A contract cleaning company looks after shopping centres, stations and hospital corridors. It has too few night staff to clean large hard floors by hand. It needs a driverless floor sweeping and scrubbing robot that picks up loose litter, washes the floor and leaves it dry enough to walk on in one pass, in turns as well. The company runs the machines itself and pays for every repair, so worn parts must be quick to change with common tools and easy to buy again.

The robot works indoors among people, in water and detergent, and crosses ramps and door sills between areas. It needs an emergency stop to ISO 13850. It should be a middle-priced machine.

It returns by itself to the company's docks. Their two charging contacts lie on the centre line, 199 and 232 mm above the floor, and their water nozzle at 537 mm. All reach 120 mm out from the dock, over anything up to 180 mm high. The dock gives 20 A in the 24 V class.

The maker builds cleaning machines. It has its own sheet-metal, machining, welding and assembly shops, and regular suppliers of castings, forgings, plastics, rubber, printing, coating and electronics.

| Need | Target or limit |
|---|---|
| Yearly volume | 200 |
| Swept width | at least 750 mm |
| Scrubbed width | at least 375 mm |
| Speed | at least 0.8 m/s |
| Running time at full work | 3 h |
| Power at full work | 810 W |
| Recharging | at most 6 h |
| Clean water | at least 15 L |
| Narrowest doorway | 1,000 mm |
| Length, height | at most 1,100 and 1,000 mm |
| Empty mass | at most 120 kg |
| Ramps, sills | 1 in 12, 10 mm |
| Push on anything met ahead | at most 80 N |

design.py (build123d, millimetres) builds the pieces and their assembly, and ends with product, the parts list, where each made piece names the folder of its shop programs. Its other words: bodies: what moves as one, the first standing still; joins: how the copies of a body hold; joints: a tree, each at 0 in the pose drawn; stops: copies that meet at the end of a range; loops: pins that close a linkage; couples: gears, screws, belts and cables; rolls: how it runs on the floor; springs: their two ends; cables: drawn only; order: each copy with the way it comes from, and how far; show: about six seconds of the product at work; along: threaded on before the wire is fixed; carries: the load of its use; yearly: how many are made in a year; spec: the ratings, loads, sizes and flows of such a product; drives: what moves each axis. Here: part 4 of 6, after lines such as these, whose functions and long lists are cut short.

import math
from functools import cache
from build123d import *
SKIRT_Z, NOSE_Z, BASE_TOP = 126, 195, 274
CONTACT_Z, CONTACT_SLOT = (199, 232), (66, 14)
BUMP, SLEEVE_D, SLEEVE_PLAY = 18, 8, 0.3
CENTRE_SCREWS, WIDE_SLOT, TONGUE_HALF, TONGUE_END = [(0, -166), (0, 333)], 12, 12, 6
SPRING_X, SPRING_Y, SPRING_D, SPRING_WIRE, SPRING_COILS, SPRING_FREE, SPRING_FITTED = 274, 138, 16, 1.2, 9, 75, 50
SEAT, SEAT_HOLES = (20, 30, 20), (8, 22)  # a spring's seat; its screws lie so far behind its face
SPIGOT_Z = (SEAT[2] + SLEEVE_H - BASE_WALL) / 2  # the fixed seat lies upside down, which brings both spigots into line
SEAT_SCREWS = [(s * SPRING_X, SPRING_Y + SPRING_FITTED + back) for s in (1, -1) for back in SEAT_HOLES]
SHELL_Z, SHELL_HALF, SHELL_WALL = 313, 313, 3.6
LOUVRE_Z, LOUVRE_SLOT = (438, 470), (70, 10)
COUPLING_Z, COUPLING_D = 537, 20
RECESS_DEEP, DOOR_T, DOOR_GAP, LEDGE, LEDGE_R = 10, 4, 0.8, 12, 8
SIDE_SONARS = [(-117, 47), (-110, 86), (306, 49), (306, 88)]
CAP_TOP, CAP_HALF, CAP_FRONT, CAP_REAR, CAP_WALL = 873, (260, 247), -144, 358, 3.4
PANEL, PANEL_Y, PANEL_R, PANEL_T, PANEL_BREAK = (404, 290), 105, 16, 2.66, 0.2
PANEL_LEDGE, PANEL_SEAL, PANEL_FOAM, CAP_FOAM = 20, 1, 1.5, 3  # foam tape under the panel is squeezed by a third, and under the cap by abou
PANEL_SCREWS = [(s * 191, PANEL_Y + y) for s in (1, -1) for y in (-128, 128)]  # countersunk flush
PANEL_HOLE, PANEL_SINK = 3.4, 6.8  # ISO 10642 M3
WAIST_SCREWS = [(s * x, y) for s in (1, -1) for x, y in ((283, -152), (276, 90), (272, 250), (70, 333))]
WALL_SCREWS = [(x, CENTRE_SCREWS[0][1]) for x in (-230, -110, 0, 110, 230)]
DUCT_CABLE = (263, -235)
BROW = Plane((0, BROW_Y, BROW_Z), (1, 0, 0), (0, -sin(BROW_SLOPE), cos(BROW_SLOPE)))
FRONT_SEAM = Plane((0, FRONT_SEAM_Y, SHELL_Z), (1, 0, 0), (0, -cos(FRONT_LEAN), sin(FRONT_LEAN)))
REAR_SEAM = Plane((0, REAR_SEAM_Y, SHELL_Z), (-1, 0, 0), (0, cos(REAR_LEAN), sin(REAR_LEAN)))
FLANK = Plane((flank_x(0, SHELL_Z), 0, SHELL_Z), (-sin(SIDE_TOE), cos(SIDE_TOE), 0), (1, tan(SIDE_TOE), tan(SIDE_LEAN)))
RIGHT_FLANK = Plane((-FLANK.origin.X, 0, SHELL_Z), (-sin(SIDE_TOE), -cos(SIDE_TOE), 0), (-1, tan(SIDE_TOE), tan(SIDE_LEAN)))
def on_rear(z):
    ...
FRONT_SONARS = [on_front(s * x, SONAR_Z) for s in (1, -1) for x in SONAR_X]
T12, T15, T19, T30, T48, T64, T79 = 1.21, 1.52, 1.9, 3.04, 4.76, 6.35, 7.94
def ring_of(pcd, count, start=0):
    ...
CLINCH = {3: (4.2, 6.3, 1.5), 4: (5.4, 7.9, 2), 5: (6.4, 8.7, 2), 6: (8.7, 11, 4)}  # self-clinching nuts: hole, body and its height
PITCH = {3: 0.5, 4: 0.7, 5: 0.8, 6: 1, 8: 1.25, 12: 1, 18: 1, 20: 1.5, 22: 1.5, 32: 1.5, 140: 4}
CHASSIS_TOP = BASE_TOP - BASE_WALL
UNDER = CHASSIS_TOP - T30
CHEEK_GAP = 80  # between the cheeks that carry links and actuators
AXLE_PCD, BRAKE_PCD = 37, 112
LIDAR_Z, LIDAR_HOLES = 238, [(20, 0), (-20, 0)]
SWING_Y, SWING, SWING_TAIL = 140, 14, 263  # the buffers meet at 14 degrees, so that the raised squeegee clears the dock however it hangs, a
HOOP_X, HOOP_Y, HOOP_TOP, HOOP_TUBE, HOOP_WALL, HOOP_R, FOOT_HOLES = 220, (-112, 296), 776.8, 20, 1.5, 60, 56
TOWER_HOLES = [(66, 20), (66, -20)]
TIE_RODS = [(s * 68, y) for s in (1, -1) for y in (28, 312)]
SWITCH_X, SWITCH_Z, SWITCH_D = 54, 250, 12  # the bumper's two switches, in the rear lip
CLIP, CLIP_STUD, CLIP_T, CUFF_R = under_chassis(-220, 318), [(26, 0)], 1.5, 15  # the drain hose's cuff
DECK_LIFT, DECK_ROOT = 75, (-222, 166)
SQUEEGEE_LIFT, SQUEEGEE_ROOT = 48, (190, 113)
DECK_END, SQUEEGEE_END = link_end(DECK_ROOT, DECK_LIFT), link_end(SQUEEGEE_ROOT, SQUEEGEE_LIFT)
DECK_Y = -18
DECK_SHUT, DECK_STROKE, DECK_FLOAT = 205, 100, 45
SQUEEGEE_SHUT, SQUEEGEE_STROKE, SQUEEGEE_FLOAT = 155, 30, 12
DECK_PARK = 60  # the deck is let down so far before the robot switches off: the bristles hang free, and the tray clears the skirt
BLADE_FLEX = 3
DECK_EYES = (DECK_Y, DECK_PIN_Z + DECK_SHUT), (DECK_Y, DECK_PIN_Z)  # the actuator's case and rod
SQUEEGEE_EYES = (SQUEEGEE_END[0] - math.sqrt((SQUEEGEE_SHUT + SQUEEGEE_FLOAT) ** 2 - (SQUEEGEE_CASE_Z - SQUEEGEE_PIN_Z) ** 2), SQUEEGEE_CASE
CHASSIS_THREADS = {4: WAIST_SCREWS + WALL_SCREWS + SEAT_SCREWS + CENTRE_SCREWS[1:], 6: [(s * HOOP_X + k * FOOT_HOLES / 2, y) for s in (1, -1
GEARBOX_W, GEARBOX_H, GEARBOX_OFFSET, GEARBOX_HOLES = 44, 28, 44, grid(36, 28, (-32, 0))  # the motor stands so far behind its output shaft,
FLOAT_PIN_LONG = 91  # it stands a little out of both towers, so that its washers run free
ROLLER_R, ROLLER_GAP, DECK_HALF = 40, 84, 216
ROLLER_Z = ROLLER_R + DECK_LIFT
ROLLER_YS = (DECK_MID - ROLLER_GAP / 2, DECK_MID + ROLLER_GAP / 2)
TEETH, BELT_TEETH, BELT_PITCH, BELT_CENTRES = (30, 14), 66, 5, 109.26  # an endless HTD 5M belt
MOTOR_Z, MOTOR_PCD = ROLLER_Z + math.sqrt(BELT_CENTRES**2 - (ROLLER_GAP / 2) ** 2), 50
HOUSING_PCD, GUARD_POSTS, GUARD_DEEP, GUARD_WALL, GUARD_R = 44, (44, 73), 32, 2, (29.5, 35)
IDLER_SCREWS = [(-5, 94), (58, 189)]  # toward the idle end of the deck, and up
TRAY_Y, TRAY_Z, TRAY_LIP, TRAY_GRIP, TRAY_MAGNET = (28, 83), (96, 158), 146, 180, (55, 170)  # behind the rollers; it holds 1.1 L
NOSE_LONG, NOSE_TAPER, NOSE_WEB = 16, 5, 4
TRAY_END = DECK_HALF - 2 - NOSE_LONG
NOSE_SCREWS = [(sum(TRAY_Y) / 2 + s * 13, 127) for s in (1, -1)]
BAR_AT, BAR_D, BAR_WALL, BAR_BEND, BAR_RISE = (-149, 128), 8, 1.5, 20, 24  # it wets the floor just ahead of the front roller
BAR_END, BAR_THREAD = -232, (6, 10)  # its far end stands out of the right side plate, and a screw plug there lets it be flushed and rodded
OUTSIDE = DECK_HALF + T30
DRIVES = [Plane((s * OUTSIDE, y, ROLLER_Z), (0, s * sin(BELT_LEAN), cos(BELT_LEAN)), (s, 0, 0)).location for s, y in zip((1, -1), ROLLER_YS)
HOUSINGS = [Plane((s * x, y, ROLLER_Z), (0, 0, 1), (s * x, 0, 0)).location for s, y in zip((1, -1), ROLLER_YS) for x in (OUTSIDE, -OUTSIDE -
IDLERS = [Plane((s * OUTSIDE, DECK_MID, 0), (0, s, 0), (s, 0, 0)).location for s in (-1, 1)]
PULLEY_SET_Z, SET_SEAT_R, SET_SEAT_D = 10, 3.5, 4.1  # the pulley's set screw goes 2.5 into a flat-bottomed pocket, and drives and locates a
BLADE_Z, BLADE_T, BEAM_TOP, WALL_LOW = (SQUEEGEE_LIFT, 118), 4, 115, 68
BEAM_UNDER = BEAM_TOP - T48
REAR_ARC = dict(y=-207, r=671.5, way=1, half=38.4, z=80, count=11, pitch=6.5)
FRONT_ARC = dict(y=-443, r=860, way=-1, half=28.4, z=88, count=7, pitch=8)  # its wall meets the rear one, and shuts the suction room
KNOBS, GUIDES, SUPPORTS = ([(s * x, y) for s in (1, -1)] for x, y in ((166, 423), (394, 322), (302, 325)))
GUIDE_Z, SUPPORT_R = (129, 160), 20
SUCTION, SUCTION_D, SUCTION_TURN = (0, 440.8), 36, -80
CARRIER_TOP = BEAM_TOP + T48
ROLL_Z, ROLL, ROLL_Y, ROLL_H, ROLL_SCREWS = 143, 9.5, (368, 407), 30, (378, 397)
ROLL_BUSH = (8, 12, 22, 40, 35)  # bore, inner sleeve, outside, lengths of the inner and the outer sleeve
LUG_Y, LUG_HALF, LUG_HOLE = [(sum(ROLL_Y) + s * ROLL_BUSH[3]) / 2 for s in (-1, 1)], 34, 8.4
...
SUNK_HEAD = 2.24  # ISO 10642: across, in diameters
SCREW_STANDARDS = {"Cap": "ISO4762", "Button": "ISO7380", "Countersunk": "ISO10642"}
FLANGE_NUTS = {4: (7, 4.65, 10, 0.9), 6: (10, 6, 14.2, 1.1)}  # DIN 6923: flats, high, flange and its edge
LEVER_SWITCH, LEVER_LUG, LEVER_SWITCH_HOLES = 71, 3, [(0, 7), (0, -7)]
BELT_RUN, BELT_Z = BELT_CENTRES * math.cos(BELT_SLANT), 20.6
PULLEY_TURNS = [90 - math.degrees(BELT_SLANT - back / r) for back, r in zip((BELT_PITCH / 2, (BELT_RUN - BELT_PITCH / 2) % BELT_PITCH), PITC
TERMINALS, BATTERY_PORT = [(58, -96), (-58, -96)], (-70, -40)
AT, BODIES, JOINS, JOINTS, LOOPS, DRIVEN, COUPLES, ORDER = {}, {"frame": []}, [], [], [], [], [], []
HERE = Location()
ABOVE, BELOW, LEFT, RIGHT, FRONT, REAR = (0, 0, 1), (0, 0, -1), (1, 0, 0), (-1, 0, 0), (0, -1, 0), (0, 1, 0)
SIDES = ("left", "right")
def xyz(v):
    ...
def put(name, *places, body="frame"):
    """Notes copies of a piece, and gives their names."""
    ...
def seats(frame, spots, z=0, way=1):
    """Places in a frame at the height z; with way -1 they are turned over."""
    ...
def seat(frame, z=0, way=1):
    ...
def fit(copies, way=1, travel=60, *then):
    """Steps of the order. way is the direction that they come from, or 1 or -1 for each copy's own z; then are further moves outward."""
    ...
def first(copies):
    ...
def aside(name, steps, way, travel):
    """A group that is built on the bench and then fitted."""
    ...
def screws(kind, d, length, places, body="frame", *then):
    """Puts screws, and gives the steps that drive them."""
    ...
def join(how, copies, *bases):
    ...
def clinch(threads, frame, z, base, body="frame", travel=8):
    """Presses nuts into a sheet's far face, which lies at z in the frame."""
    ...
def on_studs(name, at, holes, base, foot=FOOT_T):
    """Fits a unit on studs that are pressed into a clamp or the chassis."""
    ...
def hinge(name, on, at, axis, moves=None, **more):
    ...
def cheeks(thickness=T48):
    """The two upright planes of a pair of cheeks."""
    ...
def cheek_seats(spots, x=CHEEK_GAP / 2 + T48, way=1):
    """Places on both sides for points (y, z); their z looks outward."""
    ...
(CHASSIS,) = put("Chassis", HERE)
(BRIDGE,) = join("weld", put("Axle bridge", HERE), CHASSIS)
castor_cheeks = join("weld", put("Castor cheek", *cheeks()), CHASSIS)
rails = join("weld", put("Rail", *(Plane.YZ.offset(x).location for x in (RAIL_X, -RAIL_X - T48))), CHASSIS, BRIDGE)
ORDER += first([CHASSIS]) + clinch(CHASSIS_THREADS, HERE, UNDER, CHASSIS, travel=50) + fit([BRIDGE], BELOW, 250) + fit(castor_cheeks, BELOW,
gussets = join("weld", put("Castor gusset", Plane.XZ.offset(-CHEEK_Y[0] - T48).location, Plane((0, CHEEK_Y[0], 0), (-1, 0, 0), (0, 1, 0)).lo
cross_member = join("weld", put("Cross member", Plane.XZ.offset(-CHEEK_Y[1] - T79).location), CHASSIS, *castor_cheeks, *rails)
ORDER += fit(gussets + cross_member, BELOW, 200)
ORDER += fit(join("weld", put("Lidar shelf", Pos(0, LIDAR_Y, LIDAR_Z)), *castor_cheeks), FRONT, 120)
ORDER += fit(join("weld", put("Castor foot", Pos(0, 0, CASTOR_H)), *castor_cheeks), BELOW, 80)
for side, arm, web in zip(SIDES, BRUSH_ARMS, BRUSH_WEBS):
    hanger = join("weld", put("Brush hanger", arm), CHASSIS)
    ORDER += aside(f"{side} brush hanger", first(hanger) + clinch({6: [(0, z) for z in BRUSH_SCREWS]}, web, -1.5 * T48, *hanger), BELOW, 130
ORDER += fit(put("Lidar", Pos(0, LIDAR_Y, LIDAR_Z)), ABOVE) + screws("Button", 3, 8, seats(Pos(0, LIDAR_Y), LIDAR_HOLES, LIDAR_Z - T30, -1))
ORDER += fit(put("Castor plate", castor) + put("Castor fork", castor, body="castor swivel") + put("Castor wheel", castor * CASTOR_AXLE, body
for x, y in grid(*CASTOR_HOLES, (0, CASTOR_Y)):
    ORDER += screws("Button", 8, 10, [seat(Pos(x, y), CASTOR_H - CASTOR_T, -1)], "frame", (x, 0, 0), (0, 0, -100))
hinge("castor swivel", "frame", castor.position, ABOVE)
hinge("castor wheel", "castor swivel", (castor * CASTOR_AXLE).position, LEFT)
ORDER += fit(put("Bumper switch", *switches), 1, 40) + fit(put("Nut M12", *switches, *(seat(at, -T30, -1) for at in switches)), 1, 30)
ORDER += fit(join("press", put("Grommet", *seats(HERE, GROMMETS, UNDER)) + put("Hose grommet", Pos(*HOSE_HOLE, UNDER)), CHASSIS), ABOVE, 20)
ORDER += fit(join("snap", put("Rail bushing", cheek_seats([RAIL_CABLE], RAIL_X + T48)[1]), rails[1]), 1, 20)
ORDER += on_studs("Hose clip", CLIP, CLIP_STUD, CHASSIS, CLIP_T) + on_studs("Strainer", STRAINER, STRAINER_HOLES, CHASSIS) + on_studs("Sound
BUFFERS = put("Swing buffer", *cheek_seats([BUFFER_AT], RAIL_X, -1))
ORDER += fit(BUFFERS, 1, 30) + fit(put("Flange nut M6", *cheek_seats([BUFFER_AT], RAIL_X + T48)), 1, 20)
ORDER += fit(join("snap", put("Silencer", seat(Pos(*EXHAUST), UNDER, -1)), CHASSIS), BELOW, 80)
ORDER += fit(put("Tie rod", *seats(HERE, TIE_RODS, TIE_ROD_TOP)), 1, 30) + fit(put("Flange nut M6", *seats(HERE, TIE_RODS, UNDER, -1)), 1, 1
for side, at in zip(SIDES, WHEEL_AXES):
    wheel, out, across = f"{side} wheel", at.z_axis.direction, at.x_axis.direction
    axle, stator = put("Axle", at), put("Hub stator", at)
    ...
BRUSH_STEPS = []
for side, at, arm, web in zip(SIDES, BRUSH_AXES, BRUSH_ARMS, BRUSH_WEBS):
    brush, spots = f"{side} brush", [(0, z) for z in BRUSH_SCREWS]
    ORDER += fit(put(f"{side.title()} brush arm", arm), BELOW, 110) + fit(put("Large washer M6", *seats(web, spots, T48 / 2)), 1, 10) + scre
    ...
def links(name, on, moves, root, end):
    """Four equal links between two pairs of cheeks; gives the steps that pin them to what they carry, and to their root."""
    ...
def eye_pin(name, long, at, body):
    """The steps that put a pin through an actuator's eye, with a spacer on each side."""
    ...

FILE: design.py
def actuator(name, on, moves, eyes, stroke):
    """Puts an actuator between two bodies, and gives its copies."""
    case, rod = (Vector(0, *p) for p in eyes)
    way = (rod - case).normalized()
    turned = lambda at: Plane(at, (0, -way.Z, way.Y), way).location
    unit = put(f"{name.title()} actuator", turned(case), body=f"{name} actuator") + put(f"{name.title()} actuator rod", turned(rod), body=f"{name} rod")
    hinge(f"{name} actuator", on, case, LEFT)
    JOINTS.append({"name": f"{name} lift", "type": "slide", "on": f"{name} actuator", "moves": f"{name} rod", "at": xyz(rod), "axis": xyz(way), "range": [0, stroke]})
    LOOPS.append({"between": [f"{name} rod", moves], "at": xyz(rod), "axis": LEFT})
    DRIVEN.append({"joint": f"{name} lift", "by": unit, "rated": 500, "peak": 600, "speed": 10, "brake": True})
    return unit


# Roller deck.
(DECK_HOOD,) = put("Deck hood", HERE, body="deck")
deck_sides = join("weld", [put(f"{side.title()} deck side", Plane.YZ.offset(x).location, body="deck")[0] for side, x in zip(SIDES, (DECK_HALF, -OUTSIDE))], DECK_HOOD)
steps = first([DECK_HOOD]) + fit(deck_sides[:1], LEFT, 20) + fit(deck_sides[1:], RIGHT, 20) + fit(join("weld", put("Deck cheek", *cheeks(), body="deck"), DECK_HOOD), ABOVE, 100)
steps += fit(join("weld", put("Tray rail", HERE, body="deck"), *deck_sides), BELOW, 40) + fit(join("weld", put("Spray bar", Pos(0, *BAR_AT), body="deck"), *deck_sides), LEFT, 470)
steps += fit(put("Bar plug", Location((BAR_END, *BAR_AT), (0, -90, 0)), body="deck"), 1, 12)
carried, rooted = links("deck", "frame", "deck", DECK_ROOT, DECK_END)
steps += carried
for idler, side in zip(IDLERS, deck_sides[::-1]):
    steps += clinch({4: IDLER_SCREWS}, idler, -T30, side, "deck")
for k, (end, at, y) in enumerate(zip(("front", "rear"), DRIVES, ROLLER_YS)):
    roller, rotor, out = f"{end} roller", f"{end} roller motor", at.z_axis.direction
    on_motor = Plane(at * Pos(BELT_CENTRES, 0, 0)).location
    turns = [place * Rot(0, 0, angle) for place, angle in zip((at, on_motor), PULLEY_TURNS)]
    shaft = put("Roller shaft", seat(turns[0], -OUTSIDE), body=roller)
    driven, idle = HOUSINGS[2 * k:2 * k + 2]
    for place in (driven, idle):
        housing, inner = put("Bearing housing", place, body="deck"), put("Roller bearing inner", seat(place, -6), body=roller)
        bench = first(housing) + fit(inner + join("press", put("Roller bearing outer", seat(place, -6), body="deck"), *housing), -1, 20)
        bolted = screws("Button", 3, 8, seats(place, ring_of(HOUSING_PCD, 3), 5), "deck")
        if place is driven:
            join("press", inner, *shaft)
            steps += aside(f"{end} drive bearing", bench, out, 20) + bolted + fit(shaft, -1, 480)
            steps += fit(join("press", put("Roller brush", seat(turns[0], -OUTSIDE), body=roller), *shaft), -1, 450)  # a push fit on the hexagon, drawn off by hand
        else:
            bench = first(put("Idler plate", IDLERS[k], body="deck")) + aside(f"{end} idle bearing", bench, -out, 20) + bolted
            steps += aside(f"{end} idler", bench, -out, 30) + screws("Button", 4, 8, seats(IDLERS[k], IDLER_SCREWS, T30), "deck")
    square = Plane(on_motor.position, (0, 0, 1), out).location
    motor = put("Roller motor", square, body="deck") + put("Roller motor shaft", turns[1], body=rotor)
    steps += fit(motor, -1, 40) + screws("Button", 5, 12, seats(square, ring_of(MOTOR_PCD, 4)), "deck")
    pulleys, belt = put("Roller pulley", turns[0], body=roller) + put("Motor pulley", turns[1], body=rotor), put("Belt", seat(at, BELT_Z), body="deck")
    steps += fit(pulleys, 1, 40)
    for name, place, head, body in zip(("Pulley screw", "Set screw"), turns, (SET_SEAT_R + 8, 9.5), (roller, rotor)):
        steps += fit(put(name, place * Location((head, 0, PULLEY_SET_Z), (0, 90, 0)), body=body), 1, 12)
    steps += [{"put": belt, "in_place": "wound"}]  # it is laid on with the motor slid in, and tensioned by sliding that back
    steps += fit(put("Belt guard", at, body="deck"), 1, 50) + screws("Cap", 3, 35, seats(at, [(a, 0) for a in GUARD_POSTS], GUARD_DEEP), "deck")
    hinge(roller, "deck", (0, y, ROLLER_Z), LEFT)
    hinge(rotor, "deck", on_motor.position, LEFT)
    COUPLES.append({"follows": roller, "drive": rotor, "between": pulleys, "belt": belt[0]})
    DRIVEN.append({"joint": rotor, "by": motor, "rated": 0.48, "peak": 1.4, "speed": 18000})
magnet = join("glue", put("Tray magnet", Plane.YZ.location * Pos(*TRAY_MAGNET, -OUTSIDE), body="deck"), deck_sides[1])
nose = Plane.YZ.offset(TRAY_END).location
bench = first(put("Tray", HERE, body="tray")) + fit(put("Tray nose", nose, body="tray"), 1, 10) + screws("Button", 4, 12, seats(nose, NOSE_SCREWS, NOSE_WEB), "tray")
bench += fit(put("Flange nut M4", *seats(nose, NOSE_SCREWS, -T12, -1), body="tray"), 1, 12)
steps += fit(magnet, -1, 10) + aside("tray", bench, RIGHT, 460)
JOINTS.append({"name": "tray", "type": "slide", "on": "deck", "moves": "tray", "at": [-OUTSIDE, sum(TRAY_Y) / 2, sum(TRAY_Z) / 2], "axis": RIGHT, "range": [0, 440], "comes_out": True, "after": {"deck lift": DECK_PARK, "deck float": 0}})  # the magnet keeps it in
JOINTS.append({"name": "deck float", "type": "slide", "on": "frame", "moves": "deck float", "at": [0, *DECK_EYES[0]], "axis": ABOVE, "range": [0, DECK_FLOAT], "after": {"deck lift": DECK_LIFT}, "holds_by": "load"})  # the floor lifts the deck
TOWERS, pin_ends = put("Tower", *(Location((0, DECK_Y, CHASSIS_TOP), turn) for turn in (0, 180))), cheek_seats(DECK_EYES[:1], FLOAT_PIN_LONG / 2)
bench = first(actuator("deck", "deck float", "deck", DECK_EYES, DECK_STROKE)) + eye_pin("Float pin", FLOAT_PIN_LONG, DECK_EYES[0], "deck float") + fit(TOWERS[:1], LEFT, 20) + fit(TOWERS[1:], RIGHT, 20)
bench += fit(put("Large washer M5", *pin_ends, body="deck float"), 1, 10) + screws("Button", 5, 10, [seat(at, 1.2) for at in pin_ends], "deck float")
ORDER += aside("deck actuator", bench, ABOVE, 250) + screws("Button", 6, 12, seats(HERE, [(s * x, DECK_Y + y) for s in (1, -1) for x, y in TOWER_HOLES], CHASSIS_TOP + T48))
ORDER += eye_pin("Actuator pin", CHEEK_GAP, DECK_EYES[1], "deck") + aside("deck", steps, BELOW, 280) + screws("Button", 5, 12, cheek_seats(DECK_EYES[1:]), "deck") + rooted

# Squeegee.
hinge("squeegee swing", "frame", (0, SWING_Y, BLOCK_Z[1]), ABOVE, "swing", range=[-SWING, SWING])
axis = Pos(0, SWING_Y)
ORDER += fit(put("Swing pin", axis), BELOW, 240) + screws("Button", 8, 20, [seat(axis, UNDER)])
block = put("Swing block", HERE, body="swing")
SWING_CHEEKS = put("Swing cheek", *cheeks(), body="swing")
steps = first(block) + fit(join("press", put("Swing bush", seat(axis, BLOCK_Z[1]), seat(axis, BLOCK_Z[0], -1), body="swing"), *block), 1, 20)
steps += fit(SWING_CHEEKS[:1], LEFT, 20) + fit(SWING_CHEEKS[1:], RIGHT, 20) + screws("Cap", 6, 16, cheek_seats(BLOCK_SCREWS), "swing")
carried, rooted = links("squeegee", "swing", "squeegee", SQUEEGEE_ROOT, SQUEEGEE_END)
unit = actuator("squeegee", "swing", "squeegee", SQUEEGEE_EYES, SQUEEGEE_STROKE)  # the pin hangs at the slot's end; on the floor the rod runs on in the slot
pinned = [eye_pin("Actuator pin", CHEEK_GAP, at, body) for at, body in zip(SQUEEGEE_EYES, ("swing", "squeegee"))]
screwed = [screws("Button", 5, 12, cheek_seats([at]), body) for at, body in zip(SQUEEGEE_EYES, ("swing", "squeegee"))]
roll, block = Location((0, sum(ROLL_Y) / 2, ROLL_Z), (90, 0, 0)), put("Roll block", HERE, body="squeegee")
bush = join("press", put("Roll bush outer", roll, body="squeegee"), *block) + put("Roll bush inner", roll, body="beam")
CARRIER_CHEEKS, (CARRIER,) = put("Carrier cheek", *cheeks(), body="squeegee"), put("Carrier", Pos(0, 0, BEAM_TOP), body="beam")
bench = first(block) + fit(bush, 1, 45) + fit(CARRIER_CHEEKS[:1], LEFT, 20) + fit(CARRIER_CHEEKS[1:], RIGHT, 20) + screws("Cap", 6, 16, cheek_seats([(y, ROLL_Z) for y in ROLL_SCREWS]), "squeegee")
lugs = put("Roll lug", Plane.XZ.offset(-LUG_Y[0]).location, body="beam") + put("Rear roll lug", Plane.XZ.offset(-LUG_Y[1] - T79).location, body="beam")
bench += aside("carrier", first([CARRIER]) + fit(join("weld", lugs, CARRIER), ABOVE, 20), BELOW, 60)
bench += screws("Button", 8, 55, [seat(roll, -ROLL_BUSH[3] / 2 - T79, -1)], "beam")
hinge("squeegee roll", "squeegee", roll.position, REAR, "beam", range=[-ROLL, ROLL], holds_by=bush)  # the rubber brings it back level
steps += aside("squeegee actuator", first(unit) + pinned[0] + pinned[1], REAR, 80) + screwed[0]
steps += aside("roll joint", bench, REAR, 80) + screwed[1] + carried + rooted
ORDER += aside("squeegee lift", steps, BELOW, 260) + fit(put("Large washer M8", seat(axis, SWING_PIN[0][1], -1)), 1, 200) + screws("Button", 8, 20, [seat(axis, SWING_PIN[0][1] - SWING_WASHER_T, -1)])
(BEAM,) = put("Beam top", Pos(0, 0, BEAM_UNDER), body="beam")
rear_wall = join("weld", put("Rear wall", HERE, body="beam"), BEAM)
steps = first([BEAM]) + fit(join("weld", put("Weld nut", *seats(HERE, KNOBS, BEAM_UNDER, -1), body="beam"), BEAM), BELOW, 20) + fit(rear_wall, BELOW, 30)
steps += fit(join("weld", put("Front wall", HERE, body="beam"), BEAM, *rear_wall), BELOW, 50)
steps += fit(join("weld", put("Guide post", *seats(HERE, GUIDES), body="beam"), BEAM), ABOVE, 30)
for end, arc, way in (("Rear", REAR_ARC, REAR), ("Front", FRONT_ARC, FRONT)):
    steps += fit(put(f"{end} blade", HERE, body="beam"), way, 200) + fit(put(f"{end} band", HERE, body="beam"), way, 200) + screws("Button", 5, 10, arc_screws(arc, BLADE_T + T15), "beam")
steps += fit(join("snap", put("Suction elbow", Location((*SUCTION, BEAM_TOP), SUCTION_TURN), body="beam"), BEAM), ABOVE, 20)
for side, guide, support in zip(SIDES, seats(HERE, GUIDES), seats(HERE, SUPPORTS)):
    steps += fit(put("Guide roller", seat(guide, GUIDE_Z[0]), body=f"{side} guide roller"), 1, 40) + fit(put("Large washer M5", seat(guide, GUIDE_POST[-1][1]), body="beam"), 1, 10)
    steps += screws("Cap", 5, 10, [seat(guide, GUIDE_POST[-1][1] + 1.2)], "beam")
    hinge(f"{side} guide roller", "beam", seat(guide, sum(GUIDE_Z) / 2).position, ABOVE)
    at = seat(support, SQUEEGEE_LIFT + BLADE_FLEX + SUPPORT_R)
    bench = first(put("Support fork", at, body="beam") + put("Support wheel", at * Rot(0, 90, 0), body=f"{side} support wheel")) + fit(put("Nut M8", seat(support, BEAM_UNDER - 6.8), body="beam"), 1, 60)
    steps += aside(f"{side} support wheel", bench, BELOW, 110) + fit(put("Nut M8", seat(support, BEAM_TOP), body="beam"), 1, 50)
    hinge(f"{side} support wheel", "beam", at.position, LEFT)
BEAM_STEPS = aside("squeegee beam", steps, REAR, 200) + fit(put("Star knob", *seats(HERE, KNOBS, CARRIER_TOP), body="beam"), 1, 25)

# Base cover and waist.
(BASE_COVER,) = put("Base cover", HERE, body="bumper")
contacts = [Plane((0, CONTACT_Y, z), (1, 0, 0), (0, 1, 0)).location for z in CONTACT_Z]
bench = first(join("glue", put("Contact block", HERE, body="bumper"), BASE_COVER)) + fit(put("Contact", *contacts, body="bumper"), 1, 10)
bench += screws("Button", 4, 12, [p for at in contacts for p in seats(at, [(20, 0), (-20, 0)], -CONTACT_FLOOR, -1)], "bumper")
bench += fit(put("Cable lug", *(seat(at, 0, -1) for at in contacts), body="bumper"), 1, 20) + screws("Button", 4, 6, [seat(at, -1.5, -1) for at in contacts], "bumper")
moving_seats = join("glue", put("Spring seat", *(Location((s * SPRING_X, SPRING_Y, BASE_TOP + GLUE), 180) for s in (1, -1)), body="bumper"), BASE_COVER)
ORDER += aside("base cover", first([BASE_COVER]) + aside("charging contacts", bench, FRONT, 40) + fit(moving_seats, ABOVE, 10), ABOVE, 620)
SLEEVES = put("Slide sleeve", *seats(HERE, CHASSIS_THREADS[4], CHASSIS_TOP))
springs = [Location((s * SPRING_X, SPRING_Y, BASE_TOP + SPIGOT_Z), (-90, 0, 0)) for s in (1, -1)]
SPRINGS = [{"copy": copy, "from": ["bumper", xyz(at.position)], "to": ["frame", xyz(seat(at, SPRING_FITTED).position)]} for copy, at in zip(put("Bumper spring", *springs), springs)]
ORDER += fit(SLEEVES, 1, 10) + fit([spring["copy"] for spring in SPRINGS], REAR, 12) + fit(put("Spring seat", *(Location((s * SPRING_X, SPRING_Y + SPRING_FITTED, WAIST_FOOT + SEAT[2]), (0, 180, 0)) for s in (1, -1))), REAR, 12)
ORDER += screws("Cap", 4, 35, seats(HERE, SEAT_SCREWS, WAIST_FOOT + SEAT[2])) + screws("Button", 4, 12, seats(HERE, CENTRE_SCREWS[1:], WAIST_FOOT))
JOINTS.append({"name": "bumper", "type": "slide", "on": "frame", "moves": "bumper", "at": [0, SPRING_Y, CHASSIS_TOP], "axis": REAR, "range": [0, BUMP]})
(wall,) = put("Waist wall", HERE)
bench = first([wall]) + fit(join("press", put("Duct grommet", Pos(*DUCT_CABLE, CEILING_Z + T15)) + put("Stud", *seats(HERE, CEILING_STUDS, CEILING_Z + T15, -1)), wall), ABOVE, 15)
bench += fit(put("Left fascia", HERE) + put("Right fascia", HERE), BELOW, 50) + fit(put("Flange nut M4", *seats(HERE, CEILING_STUDS, CEILING_Z - FASCIA_WALL, -1)), 1, 50)
ORDER += aside("waist wall", bench, ABOVE, 60)
ORDER += aside("waist band", first(put("Waist band", HERE)) + fit(put("Rear camera", Location((0, WAIST[3][1] + T15 / 2, REAR_EYE_Z), (-90, 0, 0))), 1, 30) + fit(put("Nut M18", Location((0, WAIST[3][1] - T15 / 2, REAR_EYE_Z), (90, 0, 0))), 1, 30), ABOVE, 60)
ORDER += screws("Button", 4, 12, seats(HERE, WAIST_SCREWS + WALL_SCREWS, WAIST_FOOT + T15))

# Battery, pump and valve.
ORDER += fit(put("Battery mat", Pos(0, 0, CHASSIS_TOP)), ABOVE, 480) + fit(put("Battery", Pos(0, BATTERY_Y, CHASSIS_TOP + MAT_T)), ABOVE, 480)
plus, minus = seats(Pos(0, BATTERY_Y), TERMINALS, BATTERY_TOP + 12)
ORDER += fit(put("Terminal fuse", plus), 1, 20) + screws("Button", 8, 10, [minus])

clamp = Pos(0, 0, BATTERY_TOP + T30)
steps = first(put("Battery clamp", Pos(0, 0, BATTERY_TOP)))
for name, y, holes in (("Pump", PUMP_Y, PUMP_HOLES), ("Valve", VALVE_Y, VALVE_HOLES)):
    steps += on_studs(name, clamp * Pos(0, y), holes, "Battery clamp-1")
ORDER += aside("battery clamp", steps, ABOVE, 260) + fit(put("Flange nut M6", *seats(clamp, TIE_RODS)), 1, 250)


def hoop_steps(end, y):
    hoop = put("Hoop", Pos(0, y))
    bushes = put("Weld bush", *seats(HERE, [(s * TOP_BOLT_X, y) for s in (1, -1)], HOOP_TOP), *seats(BOX, BOX_BOLTS if end == "front" else [], -T19))
    bench = first(hoop) + fit(join("weld", bushes, *hoop), 1, 25) + fit(join("weld", put("Hoop foot", *(Pos(s * HOOP_X, y, CHASSIS_TOP) for s in (1, -1))), *hoop), BELOW, 20)
    feet = seats(HERE, [(s * HOOP_X + k * FOOT_HOLES / 2, y) for s in (1, -1) for k in (1, -1)], CHASSIS_TOP + T48)
    return aside(f"{end} hoop", bench, ABOVE, 500) + screws("Button", 6, 12, feet, "frame", (0, 0, 50), (0, math.copysign(200, y), 0))


# The front hoop and the electronics box.
ORDER += hoop_steps("front", HOOP_Y[0])
steps = first(put("Box", BOX)) + clinch(BOX_THREADS, BOX, -T19, "Box-1")
for (d, places), name in zip(GLANDS.items(), ("Gland", "Loom gland")):
    glands = [BOX * Location((x, BOX_Z[0], BOX_DEEP / 2), (90, 0, 0)) for x in places]
    steps += fit(put(name, *glands), 1, 20) + fit(put(f"Nut M{d}", *(seat(at, -T19, -1) for at in glands)), 1, 12)
steps += fit(put("Antenna", *ANTENNAS), 1, 20) + fit(put("Nut M12", *(seat(at, -T19, -1) for at in ANTENNAS)), 1, 12)
for name, (at, _, pitch) in UNITS.items():
    steps += fit(put(name, BOX * Pos(*at)), 1, 70) + screws("Button", 4, 8, seats(BOX * Pos(*at), [(pitch / 2, 0), (-pitch / 2, 0)], 2))
for name, (at, size) in BOARDS.items():
    steps += fit(put("Board standoff", *seats(BOX * Pos(*at), board_holes(size))), 1, 70) + fit(put(name, BOX * Pos(*at, STANDOFF_H)), 1, 70)
    steps += screws("Button", 3, 6, seats(BOX * Pos(*at), board_holes(size), STANDOFF_H + BOARD_T))
ORDER += aside("electronics box", steps + fit(put("Lid standoff", *seats(BOX, LID_POSTS)), 1, 20), FRONT, 200)
ORDER += screws("Button", 6, 12, seats(BOX, BOX_BOLTS), "frame", (0, -60, 0))
lid, duct = put("Box lid", seat(BOX, BOX_DEEP)), put("Air duct", COOLER_SEAT)
steps = first(lid) + clinch({4: LID_NUTS}, BOX, BOX_DEEP, *lid)
steps += fit(put("Cooling fan", COOLER_SEAT), 1, 20) + screws("Button", 4, 30, seats(COOLER_SEAT, COOLER_HOLES, COOLER[2]))
bench = first(duct) + fit(join("press", put("Stud", *seats(COOLER_SEAT, PAD_STUDS, AIR_DUCT[1], -1)), *duct), -1, 15) + fit(put("Air filter", COOLER_SEAT), BELOW, 20)
steps += aside("air duct", bench, FRONT, 40) + screws("Button", 4, 6, seats(COOLER_SEAT, AIR_DUCT_HOLES, T12))
ORDER += aside("box lid", steps, FRONT, 100) + screws("Button", 4, 6, seats(BOX, LID_POSTS, BOX_DEEP + T12))

# Tanks and fan. A fitting that stands in water or carries a hose is welded to its tank.
for name, ports, welded, snapped in (("Clean tank", CLEAN_PORTS, {"outlet": "Feed elbow", "overflow": "Overflow elbow", "inlet": "Fill valve"}, {"filler": "Filler cap", "level": "Level sender"}),
                                     ("Recovery tank", RECOVERY_PORTS, {"inlet": "Inlet elbow", "drain": "Drain elbow", "hatch": "Hatch ring"}, {"level": "Level sender"})):
    vessel = put(name, HERE)
    steps = [step for how, fittings in (("weld", welded), ("snap", snapped)) for port, fitting in fittings.items() for step in fit(join(how, put(fitting, ports[port][0].location), *vessel), 1, 410 if port == "level" else 100)]
    ORDER += aside(name.lower(), first(vessel) + steps, ABOVE, 520)
cage = RECOVERY_PORTS["float"][0].location
FLOAT = join("snap", put("Float cage", cage), *vessel) + put("Float ball", seat(cage, CAGE_FLOOR + BALL_R), body="float")
ORDER += fit(put("Hatch", RECOVERY_PORTS["hatch"][0].location), 1, 20) + fit(FLOAT, 1, 170)

JOINTS.append({"name": "float", "type": "slide", "on": "frame", "moves": "float", "at": xyz(AT["Float ball"][0].position), "axis": ABOVE, "range": [0, BALL_RISE], "holds_by": "load"})
fan = Pos(0, FAN_Y, TANK_TOP)
steps = first(put("Tank clamp", HERE)) + fit(put("Fan", fan), BELOW, 60) + screws("Button", 5, 12, seats(fan, ring_of(FAN_PCD, 3), T30))
steps += on_studs("Isolator", ISOLATOR.location, ISOLATOR_HOLES, "Tank clamp-1")
ORDER += fit(put("Flange nut M6", *seats(HERE, [(x, y) for x, y in TIE_RODS if y > TANK_Y[1]], TANK_TOP, -1)), ABOVE, 25)  # behind the tanks the clamp is locked between two nuts on each rod
ORDER += aside("tank clamp", steps, ABOVE, 200) + fit(put("Flange nut M6", *seats(HERE, TIE_RODS, TANK_TOP + T30)), 1, 15) + hoop_steps("rear", HOOP_Y[1])
CUFF = CLIP * Location((0, 10, CUFF_R + CLIP_T + 0.5), (-90, 0, 0))
ORDER += fit(join("clamp", put("Drain plug", CUFF), "Hose clip-1"), FRONT, 32, (0, 0, -45), (0, 40, 0), (0, 0, -180))
for x, turned, base in ((0, -90, "Fan-1"), (FLOAT_X, 90, "Float cage-1")):
    ORDER += fit(join("snap", put("Suction elbow", Location((x, FAN_Y, TANK_TOP + 8), turned)), base), ABOVE, 80)
steps = first(put("Top plate", Pos(0, 0, HOOP_TOP))) + fit(put("Panel post", *seats(HERE, PANEL_SCREWS)), 1, 20) + screws("Cap", 3, 12, seats(HERE, PANEL_SCREWS, HOOP_TOP, -1))
steps += clinch(TOP_THREADS, HERE, HOOP_TOP, "Top plate-1") + fit(put("Loom socket", Pos(*LOOM_SOCKET[0], TOP_PLATE_TOP)) + put("Fill coupler", Pos(*FILL_COUPLER[0], TOP_PLATE_TOP)), 1, 20)
steps += screws("Button", 4, 8, seats(HERE, TOP_THREADS[4], TOP_PLATE_TOP + 2))
bolts = [(s * TOP_BOLT_X, y) for s in (1, -1) for y in HOOP_Y]
ORDER += aside("top plate", steps, ABOVE, 30) + screws("Button", 6, 12, seats(HERE, bolts, TOP_PLATE_TOP))


def sonars(places, shell):
    return [step for at in places for step in fit(join("snap", put("Sonar", at), *shell) + put("Sonar bezel", at), 1, 30)]


# The shell, bonded on the bench with its sensors and doors.
front, rear = put("Front shell", FRONT_SEAM.location), put("Rear shell", REAR_SEAM.location)
hood = join("glue", put("Hood", HOOD_FACE), *front)
bench = first(hood) + fit(put("Depth camera", HOOD_FACE * HOOD_CAMERA), 1, 50) + screws("Button", 3, 6, seats(HOOD_FACE * HOOD_CAMERA, CAMERA_HOLES, -3, -1))
bench += fit(join("glue", put("Window", seat(HOOD_FACE * WINDOW_AT, -WINDOW[2] - 0.45)), *hood), 1, 20)
steps = first(front) + aside("hood", bench, HOOD_FACE.z_axis.direction, 50) + sonars([at.location for at in FRONT_SONARS], front)
DOOR_STOPS = []
for k, side in enumerate(SIDES):
    on = lambda *places: flanks(*places)[k * len(places):][:len(places)]
    flank, door = (FLANK, RIGHT_FLANK)[k], f"{side} door"
    shell = join("glue", put(f"{side.title()} shell", flank.location), *front, *rear)
    bench = first(join("glue", put(f"{side.title()} pocket", flank.location), *shell)) + fit(put("Depth camera", *on(POCKET_CAMERA)), on(POCKET_CAMERA)[0].y_axis.direction * (2 * k - 1), 40)
    bench = first(shell) + aside(f"{side} pocket", bench + screws("Button", 3, 6, seats(*on(POCKET_CAMERA), CAMERA_HOLES, -3, -1)), flank.z_dir * -1, 30)
    lens = join("glue", put("Light lens", *on(STRIP_AT)), *shell)
    bench += fit(lens, -1, 20) + fit(join("glue", put("Light strip", *on(seat(STRIP_AT, -LENS_T - GLUE))), *lens), -1, 20) + sonars(on(*seats(HERE, SIDE_SONARS)), shell)
    pins = [seat(at, 0, 1 - 2 * k) for at in on(*HINGES)]
    panel = put("Door", seat(*on(Pos(0, 0, DOOR_FACE - DOOR_T / 2)), 0, 1 - 2 * k), body=door)
    fixed, moving = join("glue", put("Hinge", *pins), *shell), join("glue", put("Hinge leaf", *pins, body=door), *panel)
    pads = [join("glue", put("Magnet pad", *on(Pos(*CATCH_AT, z)), body=body), *base) for z, body, base in ((GLUE - RECESS_DEEP, "frame", shell), (HINGE_GAP / 2 + GLUE - RECESS_DEEP, door, panel))]
    bumper = join("glue", put("Door bumper", *on(Pos(*BUMPER_AT, -RECESS_DEEP))), *shell)
    bench += fit(fixed[:1] + moving[:1], flank.z_dir, 20) + fit(fixed[1:] + moving[1:], flank.z_dir, 20) + fit(pads[0] + bumper, 1, 20) + aside(door, first(panel) + fit(pads[1], -1, 10), flank.z_dir, 30)
    steps += aside(f"{side} side", bench, flank.z_dir, 60)
    hinge(door, "frame", pins[0].position, pins[0].z_axis.direction * -1, range=[0, DOOR_OPEN], holds_by=moving[:1] + fixed[:1])  # the hinges' friction holds it open, and two magnet pads hold it shut
    DOOR_STOPS += [{"joint": door, "at": 0, "between": panel + bumper}, {"joint": door, "at": DOOR_OPEN, "between": panel + fixed[:1]}]
coupling = on_rear(COUPLING_Z).location
bench = first(rear) + fit(join("glue", put("Louvre", *(on_rear(z).location for z in LOUVRE_Z)), *rear), 1, 20) + fit(put("Water coupling", coupling), 1, 30) + fit(put("Nut M20", seat(coupling, -SHELL_WALL - 0.06, -1)), 1, 30)
steps += aside("rear shell", bench, REAR_SEAM.z_dir, 60)
for end, shell in (("Front", front), ("Rear", rear)):
    for side, way in zip(SIDES, (RIGHT, LEFT)):
        places = {"hanger": HERE, "upper splice": SEAMS[end == "Rear"].location, "splice": SEAMS[end == "Rear"].location, "rest": HERE}
        steps += fit([join("glue", put(f"{end} {side} {kind}", at), *shell, f"{side.title()} shell-1")[0] for kind, at in places.items()], way, 60)
for hanger, at in zip((f"{end} {side} hanger-1" for end in ("Front", "Rear") for side in SIDES), seats(HERE, SHELL_SCREWS, TOP_PLATE_TOP)):
    steps += fit(join("glue", put("Hanger sleeve", at), hanger), 1, 20)
ORDER += aside("shell", steps, ABOVE, 600) + fit(put("Large washer M5", *seats(HERE, SHELL_SCREWS, TOP_PLATE_TOP + BLOCK_H)), 1, 20) + screws("Cap", 5, 25, seats(HERE, SHELL_SCREWS, TOP_PLATE_TOP + BLOCK_H + 1.2))

# Cap and controls.
panel = put("Top panel", Pos(0, 0, CAP_TOP - PANEL_T))
well = join("glue", put("Screen frame", Pos(0, SCREEN_Y, SCREEN_Z + GLUE)), *panel)
steps = first(panel) + fit(well, -1, 20) + fit(join("glue", put("Touch screen", Pos(0, SCREEN_Y, SCREEN_Z)), *well), -1, 40)
steps += fit(join("glue", put("Panel seal", Pos(0, 0, CAP_TOP - PANEL_T - PANEL_FOAM)), *panel), -1, 60)
for name, nut, spots in (("Stop button", "Nut M22", [STOP_AT]), ("Push button", "Nut M12", BUTTONS)):
    steps += fit(put(name, *seats(HERE, spots, CAP_TOP)), 1, 60) + fit(put(nut, *(at * Rot(0, 0, 90) for at in seats(HERE, spots, CAP_TOP - PANEL_T, -1))), 1, 60)
cap = put("Cap", BROW.location)
ORDER += aside("cap", first(cap) + fit(join("glue", put("Cap seal", BROW.location), *cap), -1, 10), ABOVE, 100) + aside("top panel", steps, ABOVE, 60) + screws("Countersunk", 3, 16, seats(HERE, PANEL_SCREWS, CAP_TOP - (PANEL_SINK - SUNK_HEAD * 3) / 2)) + BEAM_STEPS + BRUSH_STEPS


def made(material, finish, *names):
    return {name: {"folder": name.lower().replace(" ", "_"), "material": material, "finish": finish} for name in names}


def bought(what, material, finish, grams, *threads, **more):
    return {"bought": what, "material": material, "finish": finish, "grams": grams, **({"threads": [t for some in threads for t in some]} if threads else {}), **more}


def thread(male, d, low, high, spots=((0, 0),)):
    return [{"male": male, "d": d, "pitch": PITCH[d], "from": xyz((x, y, low)), "to": xyz((x, y, high))} for x, y in spots]


def cross_thread(near, far):
    return [{"male": False, "d": 4, "pitch": PITCH[4], "from": [near, 0, PULLEY_SET_Z], "to": [far, 0, PULLEY_SET_Z]}]


STAINLESS = "stainless steel A2"  # every screw and nut, since the robot works in detergent; most are blackened like the parts round them
CASTOR = "black swivel castor 75 x 35 with plate 100 x 85, 108 high, polyurethane tread, 100 kg"
HUB_MOTOR = "frameless outer-rotor hub motor 140 x 43, 24 V 250 W, 13 N m, 30 N m peak, with Hall sensors"
BRAKE = "slim spring-applied hollow-shaft brake 16 N m, 24 V 30 W to open and 7 W to hold, with a latching hand-release lever"
ENCODER = "magnetic ring encoder, 1024 lines, 5 V"
GEAR_MOTOR = "permanent-magnet DC spur gear motor 42 mm with offset shaft, reversed by its polarity, 24 V 40 W, 27:1, 110 rpm, 2.7 N m"
ROLLER_MOTOR = "DC motor 63 mm, 24 V 150 W, 3000 rpm, 0.48 N m"
ACTUATOR = "electric linear actuator 24 V 50 W, 500 N, 10 mm/s, self-locking, with end switches, stroke "
SUPPORT = "rigid stem wheel 40 x 16 polyurethane, M8 stem"
SONAR = "ultrasonic sensor 40 kHz in a push-in sleeve with bezel, 12 V 0.2 W, RS485"
RUBBER_BUSH = "bonded rubber-metal bush 8 x 22 x 35, inner sleeve 40 long, 0.4 N m a degree, 15 degrees each way"
FLOAT_VALVE = "snap-in float shut-off 44 x 155 with sealing sleeve, standpipe, 34 mm ball and a twist-off cage"
DOOR_HINGE = "bond-on cranked torque hinge 0.2 N m, knuckle 50, leaves 100 and 50 long, with 100 degree stop, stainless"
PIECES = {
    **made("ABS", "#c9cbd0 paint", "Front shell", "Rear shell", "Left shell", "Right shell", "Louvre"),
    **made("resin", "#c9cbd0 paint", "Hood", "Left pocket", "Right pocket"),
    **made("ABS", "#1b1b1d plastic", "Base cover", "Cap", "Left fascia", "Right fascia", "Screen frame", "Contact block", "Belt guard", "Spring seat", "Tray nose"),
    **made("ABS", "#1b1b1d plastic", *(f"{end} {side} {kind}" for end in ("Front", "Rear") for side in SIDES for kind in ("hanger", "upper splice", "splice", "rest"))),
    **made("ABS", "#2c2c2f plastic", "Door"),
    **made("acrylic", "#16181c plastic", "Window", "Light lens"),
    **made("mild steel S235", "black paint", "Chassis", "Axle bridge", "Rail", "Castor cheek", "Castor gusset", "Cross member", "Castor foot", "Lidar shelf", "Brush hanger", "Carrier", "Roll lug", "Rear roll lug", "Carrier cheek", "Hoop", "Hoop foot"),
    **made("structural steel S355", "black paint", "Swing cheek"),
    **made("mild steel S235", "zinc steel", "Left brush arm", "Right brush arm", "Tower"),
    **made("stainless steel 304", "stainless steel", "Deck hood", "Left deck side", "Right deck side", "Idler plate", "Deck cheek", "Tray rail", "Spray bar", "Bumper spring"),
    **made("stainless steel 304", "black paint", "Beam top", "Rear wall", "Front wall", "Rear band", "Front band", "Guide post"),
    **made("stainless steel 303", "stainless steel", "Actuator pin", "Float pin", "Roller shaft"),
    **made("steel C45", "nickel", "Swing pin"),
    **made("stainless steel 430", "stainless steel", "Tray"),
    **made("steel C45", "zinc steel", "Axle"),
    **made("aluminium 6061-T6", "aluminium", "Rim", "Inner cover", "Outer cover", "Bearing housing", "Panel post", "Link", "Swing block"),
    **made("aluminium 6061-T6", "black paint", "Brush hub", "Roll block"),
    **made("aluminium 5052-H32", "aluminium", "Box", "Box lid", "Air duct", "Top plate", "Tank clamp", "Battery clamp"),
    **made("aluminium 5052-H32", "black paint", "Top panel", "Waist band", "Waist wall"),
    **made("HDPE", "#26272a plastic", "Clean tank", "Recovery tank"),
    **made("rubber NR", "black rubber", "Tyre", "Rear blade", "Front blade"),
    **made("rubber EPDM", "black rubber", "Battery mat"),
    **made("copper", "nickel", "Contact"),
    **made("FR4", "green plastic", *BOARDS),
    **{name: {"bought": f"{SCREW_STANDARDS[name.split()[0]]} {name.split()[-1]}", "material": STAINLESS, "finish": "blackened steel"} for name in AT if " screw M" in name},
    "Set screw": {"bought": "ISO4026 M4x6", "material": STAINLESS},
    "Pulley screw": {"bought": "ISO4026 M4x8", "material": STAINLESS},
    "Bar plug": {"bought": "ISO4026 M6x8", "material": STAINLESS},  # set with thread sealant
    "Cover screw": {"bought": "ISO7380 M4x12", "material": STAINLESS, "finish": "stainless steel"},
    **{f"Flange nut M{d}": bought(f"serrated flange nut M{d}, A2-70, DIN 6923", STAINLESS, "stainless steel", grams, thread(False, d, 0, FLANGE_NUTS[d][1])) for d, grams in ((4, 1.4), (6, 3.8))},
    "Weld nut": bought("hexagon weld nut M8, DIN 929, stainless", "stainless steel 304", "black paint", 5, thread(False, 8, 0, 6.5)),
    "Stud": {"bought": "STUD M4x12"},
    "Nut M8": {"bought": "ISO4032 M8", "material": STAINLESS, "finish": "blackened steel"},
    "Tie rod": {"bought": f"ROD M6x{TIE_ROD}"},
    "Brake pin": {"bought": "ISO2338 6x24"},
    "Swing buffer": bought("domed rubber stop buffer 20 x 15, one stud M6 x 18", "rubber NR", "black rubber", 14, thread(True, 6, 0, -18)),
    "Tray magnet": {"bought": "MAGNET 15x3"},
    **{f"Wheel bearing {part}": {"bought": "BEARING 6204"} for part in ("inner", "outer")},
    **{f"Roller bearing {part}": bought("sealed stainless ball bearing 6001-2RS, 12 x 28 x 8", "stainless steel 440C", "steel", grams) for part, grams in (("inner", 7), ("outer", 15))},
    **{f"Nut M{d}": bought(f"panel nut M{d} x {PITCH[d]}", "PA6", "black plastic", 3, thread(False, d, 0, 5)) for d in (12, 18, 20, 22, 32)},
    "Shoulder screw": bought("shoulder screw 8 x 10, M6, ISO 7379, A2-70", STAINLESS, "stainless steel", 11, thread(True, 6, -2.6, -11)),
    "Large washer M5": bought("large washer M5, ISO 7093", "stainless steel", "blackened steel", 1.4),
    "Large washer M6": bought("large washer M6, ISO 7094", "stainless steel", "stainless steel", 5),
    "Large washer M8": bought("large washer M8, ISO 7094", "stainless steel", "stainless steel", 13),
    "Weld bush": bought("weld-in threaded bush M6, 10 x 20, steel", "mild steel S235", "black paint", 8, thread(False, 6, 0, -HOOP_TUBE)),
    **{f"Clinch nut M{d}": {"bought": f"CLINCH M{d}"} for d in CLINCH},
    "Spacer": bought("spacer sleeve 10.2 x 14 x 30, nylon", "PA6", "white plastic", 2.5),
    "Link bush": bought("flanged plain bush 8 x 10 x 9.5, flange 15, plastic", "filled pa6 with solid lubricant", "dark grey plastic", 0.5),
    "Swing bush": bought("flanged plain bush 20 x 23 x 11.5, flange 30, plastic", "filled pa6 with solid lubricant", "dark grey plastic", 2.3),
    "Board standoff": bought("hexagon standoff M3 x 8, male-female, brass", "brass", "brass", 1.7, thread(True, 3, 0, -5), thread(False, 3, STANDOFF_H, STANDOFF_H - 6)),
    "Lid standoff": bought("hexagon standoff M4 x 60, male-female, brass", "brass", "brass", 21, thread(True, 4, 0, -5), thread(False, 4, BOX_DEEP, BOX_DEEP - 6)),
    "Key": bought("parallel key DIN 6885 A 6 x 6 x 18", "steel C45", "steel", 5),
    "Circlip": bought("shaft circlip DIN 471 20 x 1.2, groove 19 x 1.3", "spring steel", "blackened steel", 1.3, flexible=True),
    "Shaft seal": bought("radial shaft seal 25 x 38 x 7, NBR", "rubber NBR", "black rubber", 8),
    "Grommet": bought("rubber grommet for a 32 mm hole, 32 x 26, 3 mm panel", "rubber EPDM", "black rubber", 4),
    "Hose grommet": bought("rubber grommet for a 48 mm hole, 48 x 42, 3 mm panel", "rubber EPDM", "black rubber", 6),
    "Rail bushing": bought("snap-in cable bushing, 16 mm hole, 13 mm bore, for plate to 5 mm", "PA6", "black plastic", 1),
    "Duct grommet": bought("rubber grommet for a 10 mm hole, 10 x 7, 1.5 mm panel", "rubber", "black rubber", 0.68, flexible=True),
    "Gland": bought("short-thread nylon gland M20 for cables of 6 to 13 mm", "PA6", "black plastic", 9, thread(True, 20, 0, -9)),
    "Loom gland": bought("split nylon gland M32 for looms to 19 mm with their plugs on", "PA6", "black plastic", 24, thread(True, 32, 0, -9)),
    "Slide sleeve": bought("spacer sleeve 4.3 x 8 x 5, stainless", "stainless steel 303", "stainless steel", 1.4),
    "Hanger sleeve": bought("spacer sleeve 5.3 x 8 x 14, stainless", "stainless steel 303", "stainless steel", 3.1),
    "Roll bush outer": bought(RUBBER_BUSH, "steel and rubber NR", "black rubber", 26),
    "Roll bush inner": bought(RUBBER_BUSH, "steel", "zinc steel", 19),
    "Cable lug": bought("ring terminal M4 for 4 mm2, bent 90 degrees, tinned", "copper", "nickel", 2),
    "Cap seal": bought("self-adhesive EPDM foam tape 4 x 3", "EPDM foam", "black rubber", 3),
    "Panel seal": bought("self-adhesive EPDM foam tape 18 x 1.5", "EPDM foam", "black rubber", 8),
    "Castor plate": bought(CASTOR, "zinc steel", "black paint", 215),
    "Castor fork": bought(CASTOR, "zinc steel", "black paint", 250),
    "Castor wheel": bought(CASTOR, "polyurethane", "black plastic", 125),
    "Hub stator": bought(HUB_MOTOR, "electrical steel and copper", "copper", 2300),
    "Hub rotor": bought(HUB_MOTOR, "steel and magnets", "steel", 800),
    "Brake": bought(BRAKE, "mild steel S235", "zinc steel", 1600, thread(False, 6, 0, 12, ring_of(BRAKE_PCD, 4, 45))),
    "Lever switch": bought("sealed double-break microswitch IP67 with separate make and break contacts, four leads and two M3 inserts, 24 V 2 A", "PBT-GF30", "black plastic", 6, thread(False, 3, 0, 7, LEVER_SWITCH_HOLES)),
    "Brake disc": bought(BRAKE, "aluminium with linings", "black paint", 70),
    "Pole ring": bought("pole ring 58 x 66 x 5 for a " + ENCODER, "ferrite", "black plastic", 15),
    "Read head": bought("read head of a " + ENCODER, "FR4", "green plastic", 2),
    "Brush motor": bought(GEAR_MOTOR, "steel", "aluminium", 620, thread(False, 4, 0, 8, GEARBOX_HOLES)),
    "Brush motor shaft": bought(GEAR_MOTOR, "steel", "steel", 30),
    "Left brush": bought("side brush 268 mm, nylon tufts in a polypropylene disc", "nylon bristles", "#0c0c0d plastic", 260),
    "Right brush": bought("side brush 314 mm, nylon tufts in a polypropylene disc", "nylon bristles", "#0c0c0d plastic", 330),
    "Roller brush": bought("roller brush 80 x 421, nylon tufts, 14 mm hexagon bore", "nylon bristles", "#2a2a2c plastic", 420),

    "Roller motor": bought(ROLLER_MOTOR, "steel", "black paint", 1380, thread(False, 5, -T30, -T30 - 10, ring_of(MOTOR_PCD, 4))),
    "Roller motor shaft": bought(ROLLER_MOTOR, "steel", "steel", 20),
    "Roller pulley": bought("timing pulley HTD 5M, 30 teeth, 9 mm belt, bore 12", "aluminium 6061", "aluminium", 62, cross_thread(6, 12)),
    "Motor pulley": bought("timing pulley HTD 5M, 14 teeth, 9 mm belt, bore 8", "aluminium 6061", "aluminium", 14, cross_thread(4, 10)),
    "Belt": bought("timing belt round-tooth 5 mm, 9 wide, endless, 330 long, 66 teeth", "rubber", "black rubber", 11, flexible=True),
    "Deck actuator": bought(ACTUATOR + str(DECK_STROKE), "aluminium and zinc", "aluminium", 720),
    "Deck actuator rod": bought(ACTUATOR + str(DECK_STROKE), "hard-chromed steel, bronze-bushed eye", "chrome", 270),
    "Squeegee actuator": bought(f"{ACTUATOR}{SQUEEGEE_STROKE}, slotted rod eye", "aluminium and zinc", "black paint", 650),
    "Squeegee actuator rod": bought(f"{ACTUATOR}{SQUEEGEE_STROKE}, slotted rod eye", "hard-chromed steel, bronze-bushed eye", "chrome", 190),
    "Star knob": bought("star knob 50, high hub, M8x16 stud", "pa6, glass-filled", "black plastic", 44, thread(True, 8, 0, -16)),
    "Guide roller": bought("bumper roller 75 x 23 polyurethane, bore 10", "polyurethane", "black plastic", 95),
    "Support fork": bought(SUPPORT, "stainless steel", "blackened steel", 45, thread(True, 8, 85, 28)),
    "Support wheel": bought(SUPPORT, "polyurethane", "black plastic", 20),
    "Lidar": bought("planar lidar 270 degrees, 10 m, 12 V 3 W, Ethernet, with two field outputs", "aluminium and PC", "#151517 plastic", 130, thread(False, 3, 0, 6, LIDAR_HOLES)),
    "Bumper switch": bought("plunger switch M12, IP67, closed while pressed, with a separate signal contact, 3 N, 4 mm travel, 24 V", "stainless steel", "stainless steel", 30, thread(True, SWITCH_D, 14, -26)),
    "Rear camera": bought("time-of-flight depth camera M18, 110 x 80 degrees, 3 m, USB 5 V 1.5 W, with a field output", "aluminium and PC", "#151517 plastic", 20, thread(True, 18, 0, -24)),
    "Sounder": bought("piezo reversing sounder 12 V 0.5 W, 80 dB, IP67", "ABS", "black plastic", 18),
    "Antenna": bought("bulkhead stub antenna 130 mm for Wi-Fi and cellular, M12 stud, coaxial lead with SMA plug", "TPE and brass", "black plastic", 24, thread(True, ANTENNA_D, 0, -12)),
    "Cooling fan": bought("axial fan 80 x 80 x 25, 12 V 2 W, 20 L/s, 50 Pa", "PBT-GF30", "black plastic", 80),
    "Air filter": bought("washable filter foam 20 ppi, 96 x 61 x 12", "PU foam", "black rubber", 2),
    "Sonar": bought(SONAR, "PBT-GF30", "#3a3a3c plastic", 13),
    "Sonar bezel": bought(SONAR, "ABS", "#c9cbd0 paint", 1),
    "Depth camera": bought("stereo depth camera 90 x 25 x 25, USB 5 V 3 W", "aluminium", "#151517 plastic", 72, thread(False, 3, 0, 4, CAMERA_HOLES)),
    "Light strip": bought("self-adhesive LED strip 24 V 4 W", "silicone", "white plastic", 15),
    "Touch screen": bought("touch screen 11.6 inch, bond-in, 12 V 6 W", "glass and aluminium", "#0a0a0c plastic", 620),
    "Stop button": bought("low-profile emergency stop, 22 mm hole, 40 mm head, two NC contacts 24 V", "PA6", "#b81f26 plastic", 55, thread(True, 22, 0, -13)),
    "Push button": bought("metal push button 12 mm, high head, 24 V 2 A", "stainless steel", "chrome", 14, thread(True, 12, 0, -14)),
    "Water coupling": bought("bulkhead water coupling M20 with check valve", "acetal", "#151517 plastic", 10, thread(True, 20, 0, -24)),
    "Hinge": bought(DOOR_HINGE, "stainless steel", "blackened steel", 20),
    "Hinge leaf": bought(DOOR_HINGE, "stainless steel", "blackened steel", 24),
    "Door bumper": bought("self-adhesive rubber bumper 8 x 2", "polyurethane", "black rubber", 0.1),
    "Magnet pad": bought("self-adhesive neodymium magnet 40 x 7 x 1", "neodymium", "nickel", 2),
    "Battery": bought("lithium iron phosphate battery 25.6 V 105 Ah, 100 A, 200 A peak, with management board, protection, thermistor, and a coulomb counter that reports by CAN", "ABS case", "#23262b plastic", 19500, thread(False, 8, BATTERY[2] + 12, BATTERY[2], TERMINALS)),
    "Terminal fuse": bought("battery terminal fuse 125 A 58 V with cover, M8", "ceramic and copper", "#b81f26 plastic", 45, thread(True, 8, 0, -10)),
    "Charge diode": bought("ideal diode 30 V 30 A with 25 A fuse", "aluminium", "black paint", 70),
    "Loom socket": bought("junction block with keyed, latching sockets for 12 V, 24 V, USB and signal plugs", "PA6", "black plastic", 50),
    "Isolator": bought("battery isolator switch 48 V 150 A", "PA6", "#b81f26 plastic", 110),
    "Fuse holder": bought("fuse block 58 V: MIDI fuse 100 A, blade fuses 7.5 A and 2 A", "PA6", "black plastic", 45),
    "Contactor": bought("DC contactor 100 A with mirror contact and precharge resistor, coil 24 V 4 W", "PA6", "black plastic", 290),
    "Safety relay": bought("two-channel safety relay 24 V 2 W, four safety contacts, feedback loop, manual reset", "PA6", "yellow plastic", 160),
    "Converter": bought("DC converter 24 V to 12 V 10 A", "aluminium", "aluminium", 190),
    "Wheel driver": bought("dual hub motor servo driver 24 V, 15 A, 30 A peak each, CAN, safe torque off, two direction inhibits, two brake outputs with holding voltage", "aluminium", "black paint", 430),
    "Computer": bought("fanless navigation computer 12 V 25 W, with Wi-Fi and cellular on two SMA sockets, and inertial unit", "aluminium", "#33363b paint", 750),
    "Pump": bought("diaphragm pump 24 V 15 W, 1 L/min", "PP and steel", "black plastic", 520),
    "Valve": bought("solenoid valve 24 V 5 W, normally closed, 8 mm barbs", "PP", "white plastic", 90),
    "Fan": bought("two-stage bypass vacuum motor 24 V DC 350 W, 15 kPa, 25 L/s, tangential exhaust", "steel and PA6", "zinc steel", 1700, thread(False, 5, 0, -12, ring_of(FAN_PCD, 3))),
    "Filler cap": bought("snap-in tank cap 50 mm with sealing lips, vented", "PP", "blue plastic", 30),
    "Hatch": bought("screw lid 140 mm with gasket, watertight", "PP", "#3a3c40 plastic", 110, thread(True, HATCH_BORE, 12, 0)),
    "Hatch ring": bought("weld-on neck for a 140 mm screw lid", "HDPE", "black plastic", 60, thread(False, HATCH_BORE, 12, -7)),
    "Feed elbow": bought("weld-on tank elbow 14 mm, 8 mm barb", "HDPE", "white plastic", 6),
    "Strainer": bought("line strainer with shut-off cock, screw-off bowl and 0.2 mm stainless mesh, 8 mm barbs", "PP", "black plastic", 55),
    "Overflow elbow": bought("weld-on tank elbow 20 mm, 16 mm barb", "HDPE", "white plastic", 12),
    "Fill valve": bought("weld-on upright float valve 30 x 110, 6 bar, 8 mm barb", "HDPE", "white plastic", 40),
    "Fill coupler": bought("quick coupling with a foot, both halves self-sealing, 8 mm barbs", "acetal", "white plastic", 22),
    "Inlet elbow": bought("weld-on tank inlet 36 mm with hooded spout, 32 mm barb", "HDPE", "black plastic", 55),
    "Suction elbow": bought("snap-in elbow 36 mm with sealing sleeve, 32 mm barb", "PP", "black plastic", 35),
    "Drain elbow": bought("weld-on tank elbow 29 mm, 25 mm barb", "HDPE", "black plastic", 22),
    "Level sender": bought("snap-in reed-chain level sender with sealing sleeve, 400 mm stem, 10 to 180 ohm", "PP", "white plastic", 35),
    "Float cage": bought(FLOAT_VALVE, "PP", "white plastic", 50),
    "Float ball": bought(FLOAT_VALVE, "PP", "white plastic", 6),
    "Silencer": bought("snap-in exhaust silencer 60 x 40 with foam body, 32 mm barb", "PP", "#2a2a2c plastic", 45),
    "Drain plug": bought("drain hose cuff 30 mm with twist valve and tethered sealing cap", "PP", "#3a3c40 plastic", 25),
    "Hose clip": bought("spring clip for a 30 mm tube, nylon, M4", "PA6", "black plastic", 3, flexible=True),
}


def cable(d, *way, finish="black rubber"):
    """way: points on the frame, or (body, point); the cable runs smoothly through them."""
    stops = [(p[0], Vector(p[1])) if isinstance(p, tuple) and isinstance(p[0], str) else ("frame", Vector(p)) for p in way]
    legs = [(b - a).normalized() for (_, a), (_, b) in zip(stops, stops[1:])]
    return {"d": d, "finish": finish, "through": [[body, xyz(p), xyz((a + b).normalized())] for (body, p), a, b in zip(stops, legs[:1] + legs, legs + legs[-1:])]}


def at_points(place, *points):
    return [(place * Pos(*p)).position for p in points]


def in_box(*points):
    return at_points(BOX, *points)


def on_flank(s, *points):
    return [Vector(s * p.X, p.Y, p.Z) for p in at_points(FLANK.location, *points)]


def gland(x):
    return in_box((x, BOX_Z[0] + 12, BOX_DEEP / 2), (x, BOX_Z[0] - 26, BOX_DEEP / 2))
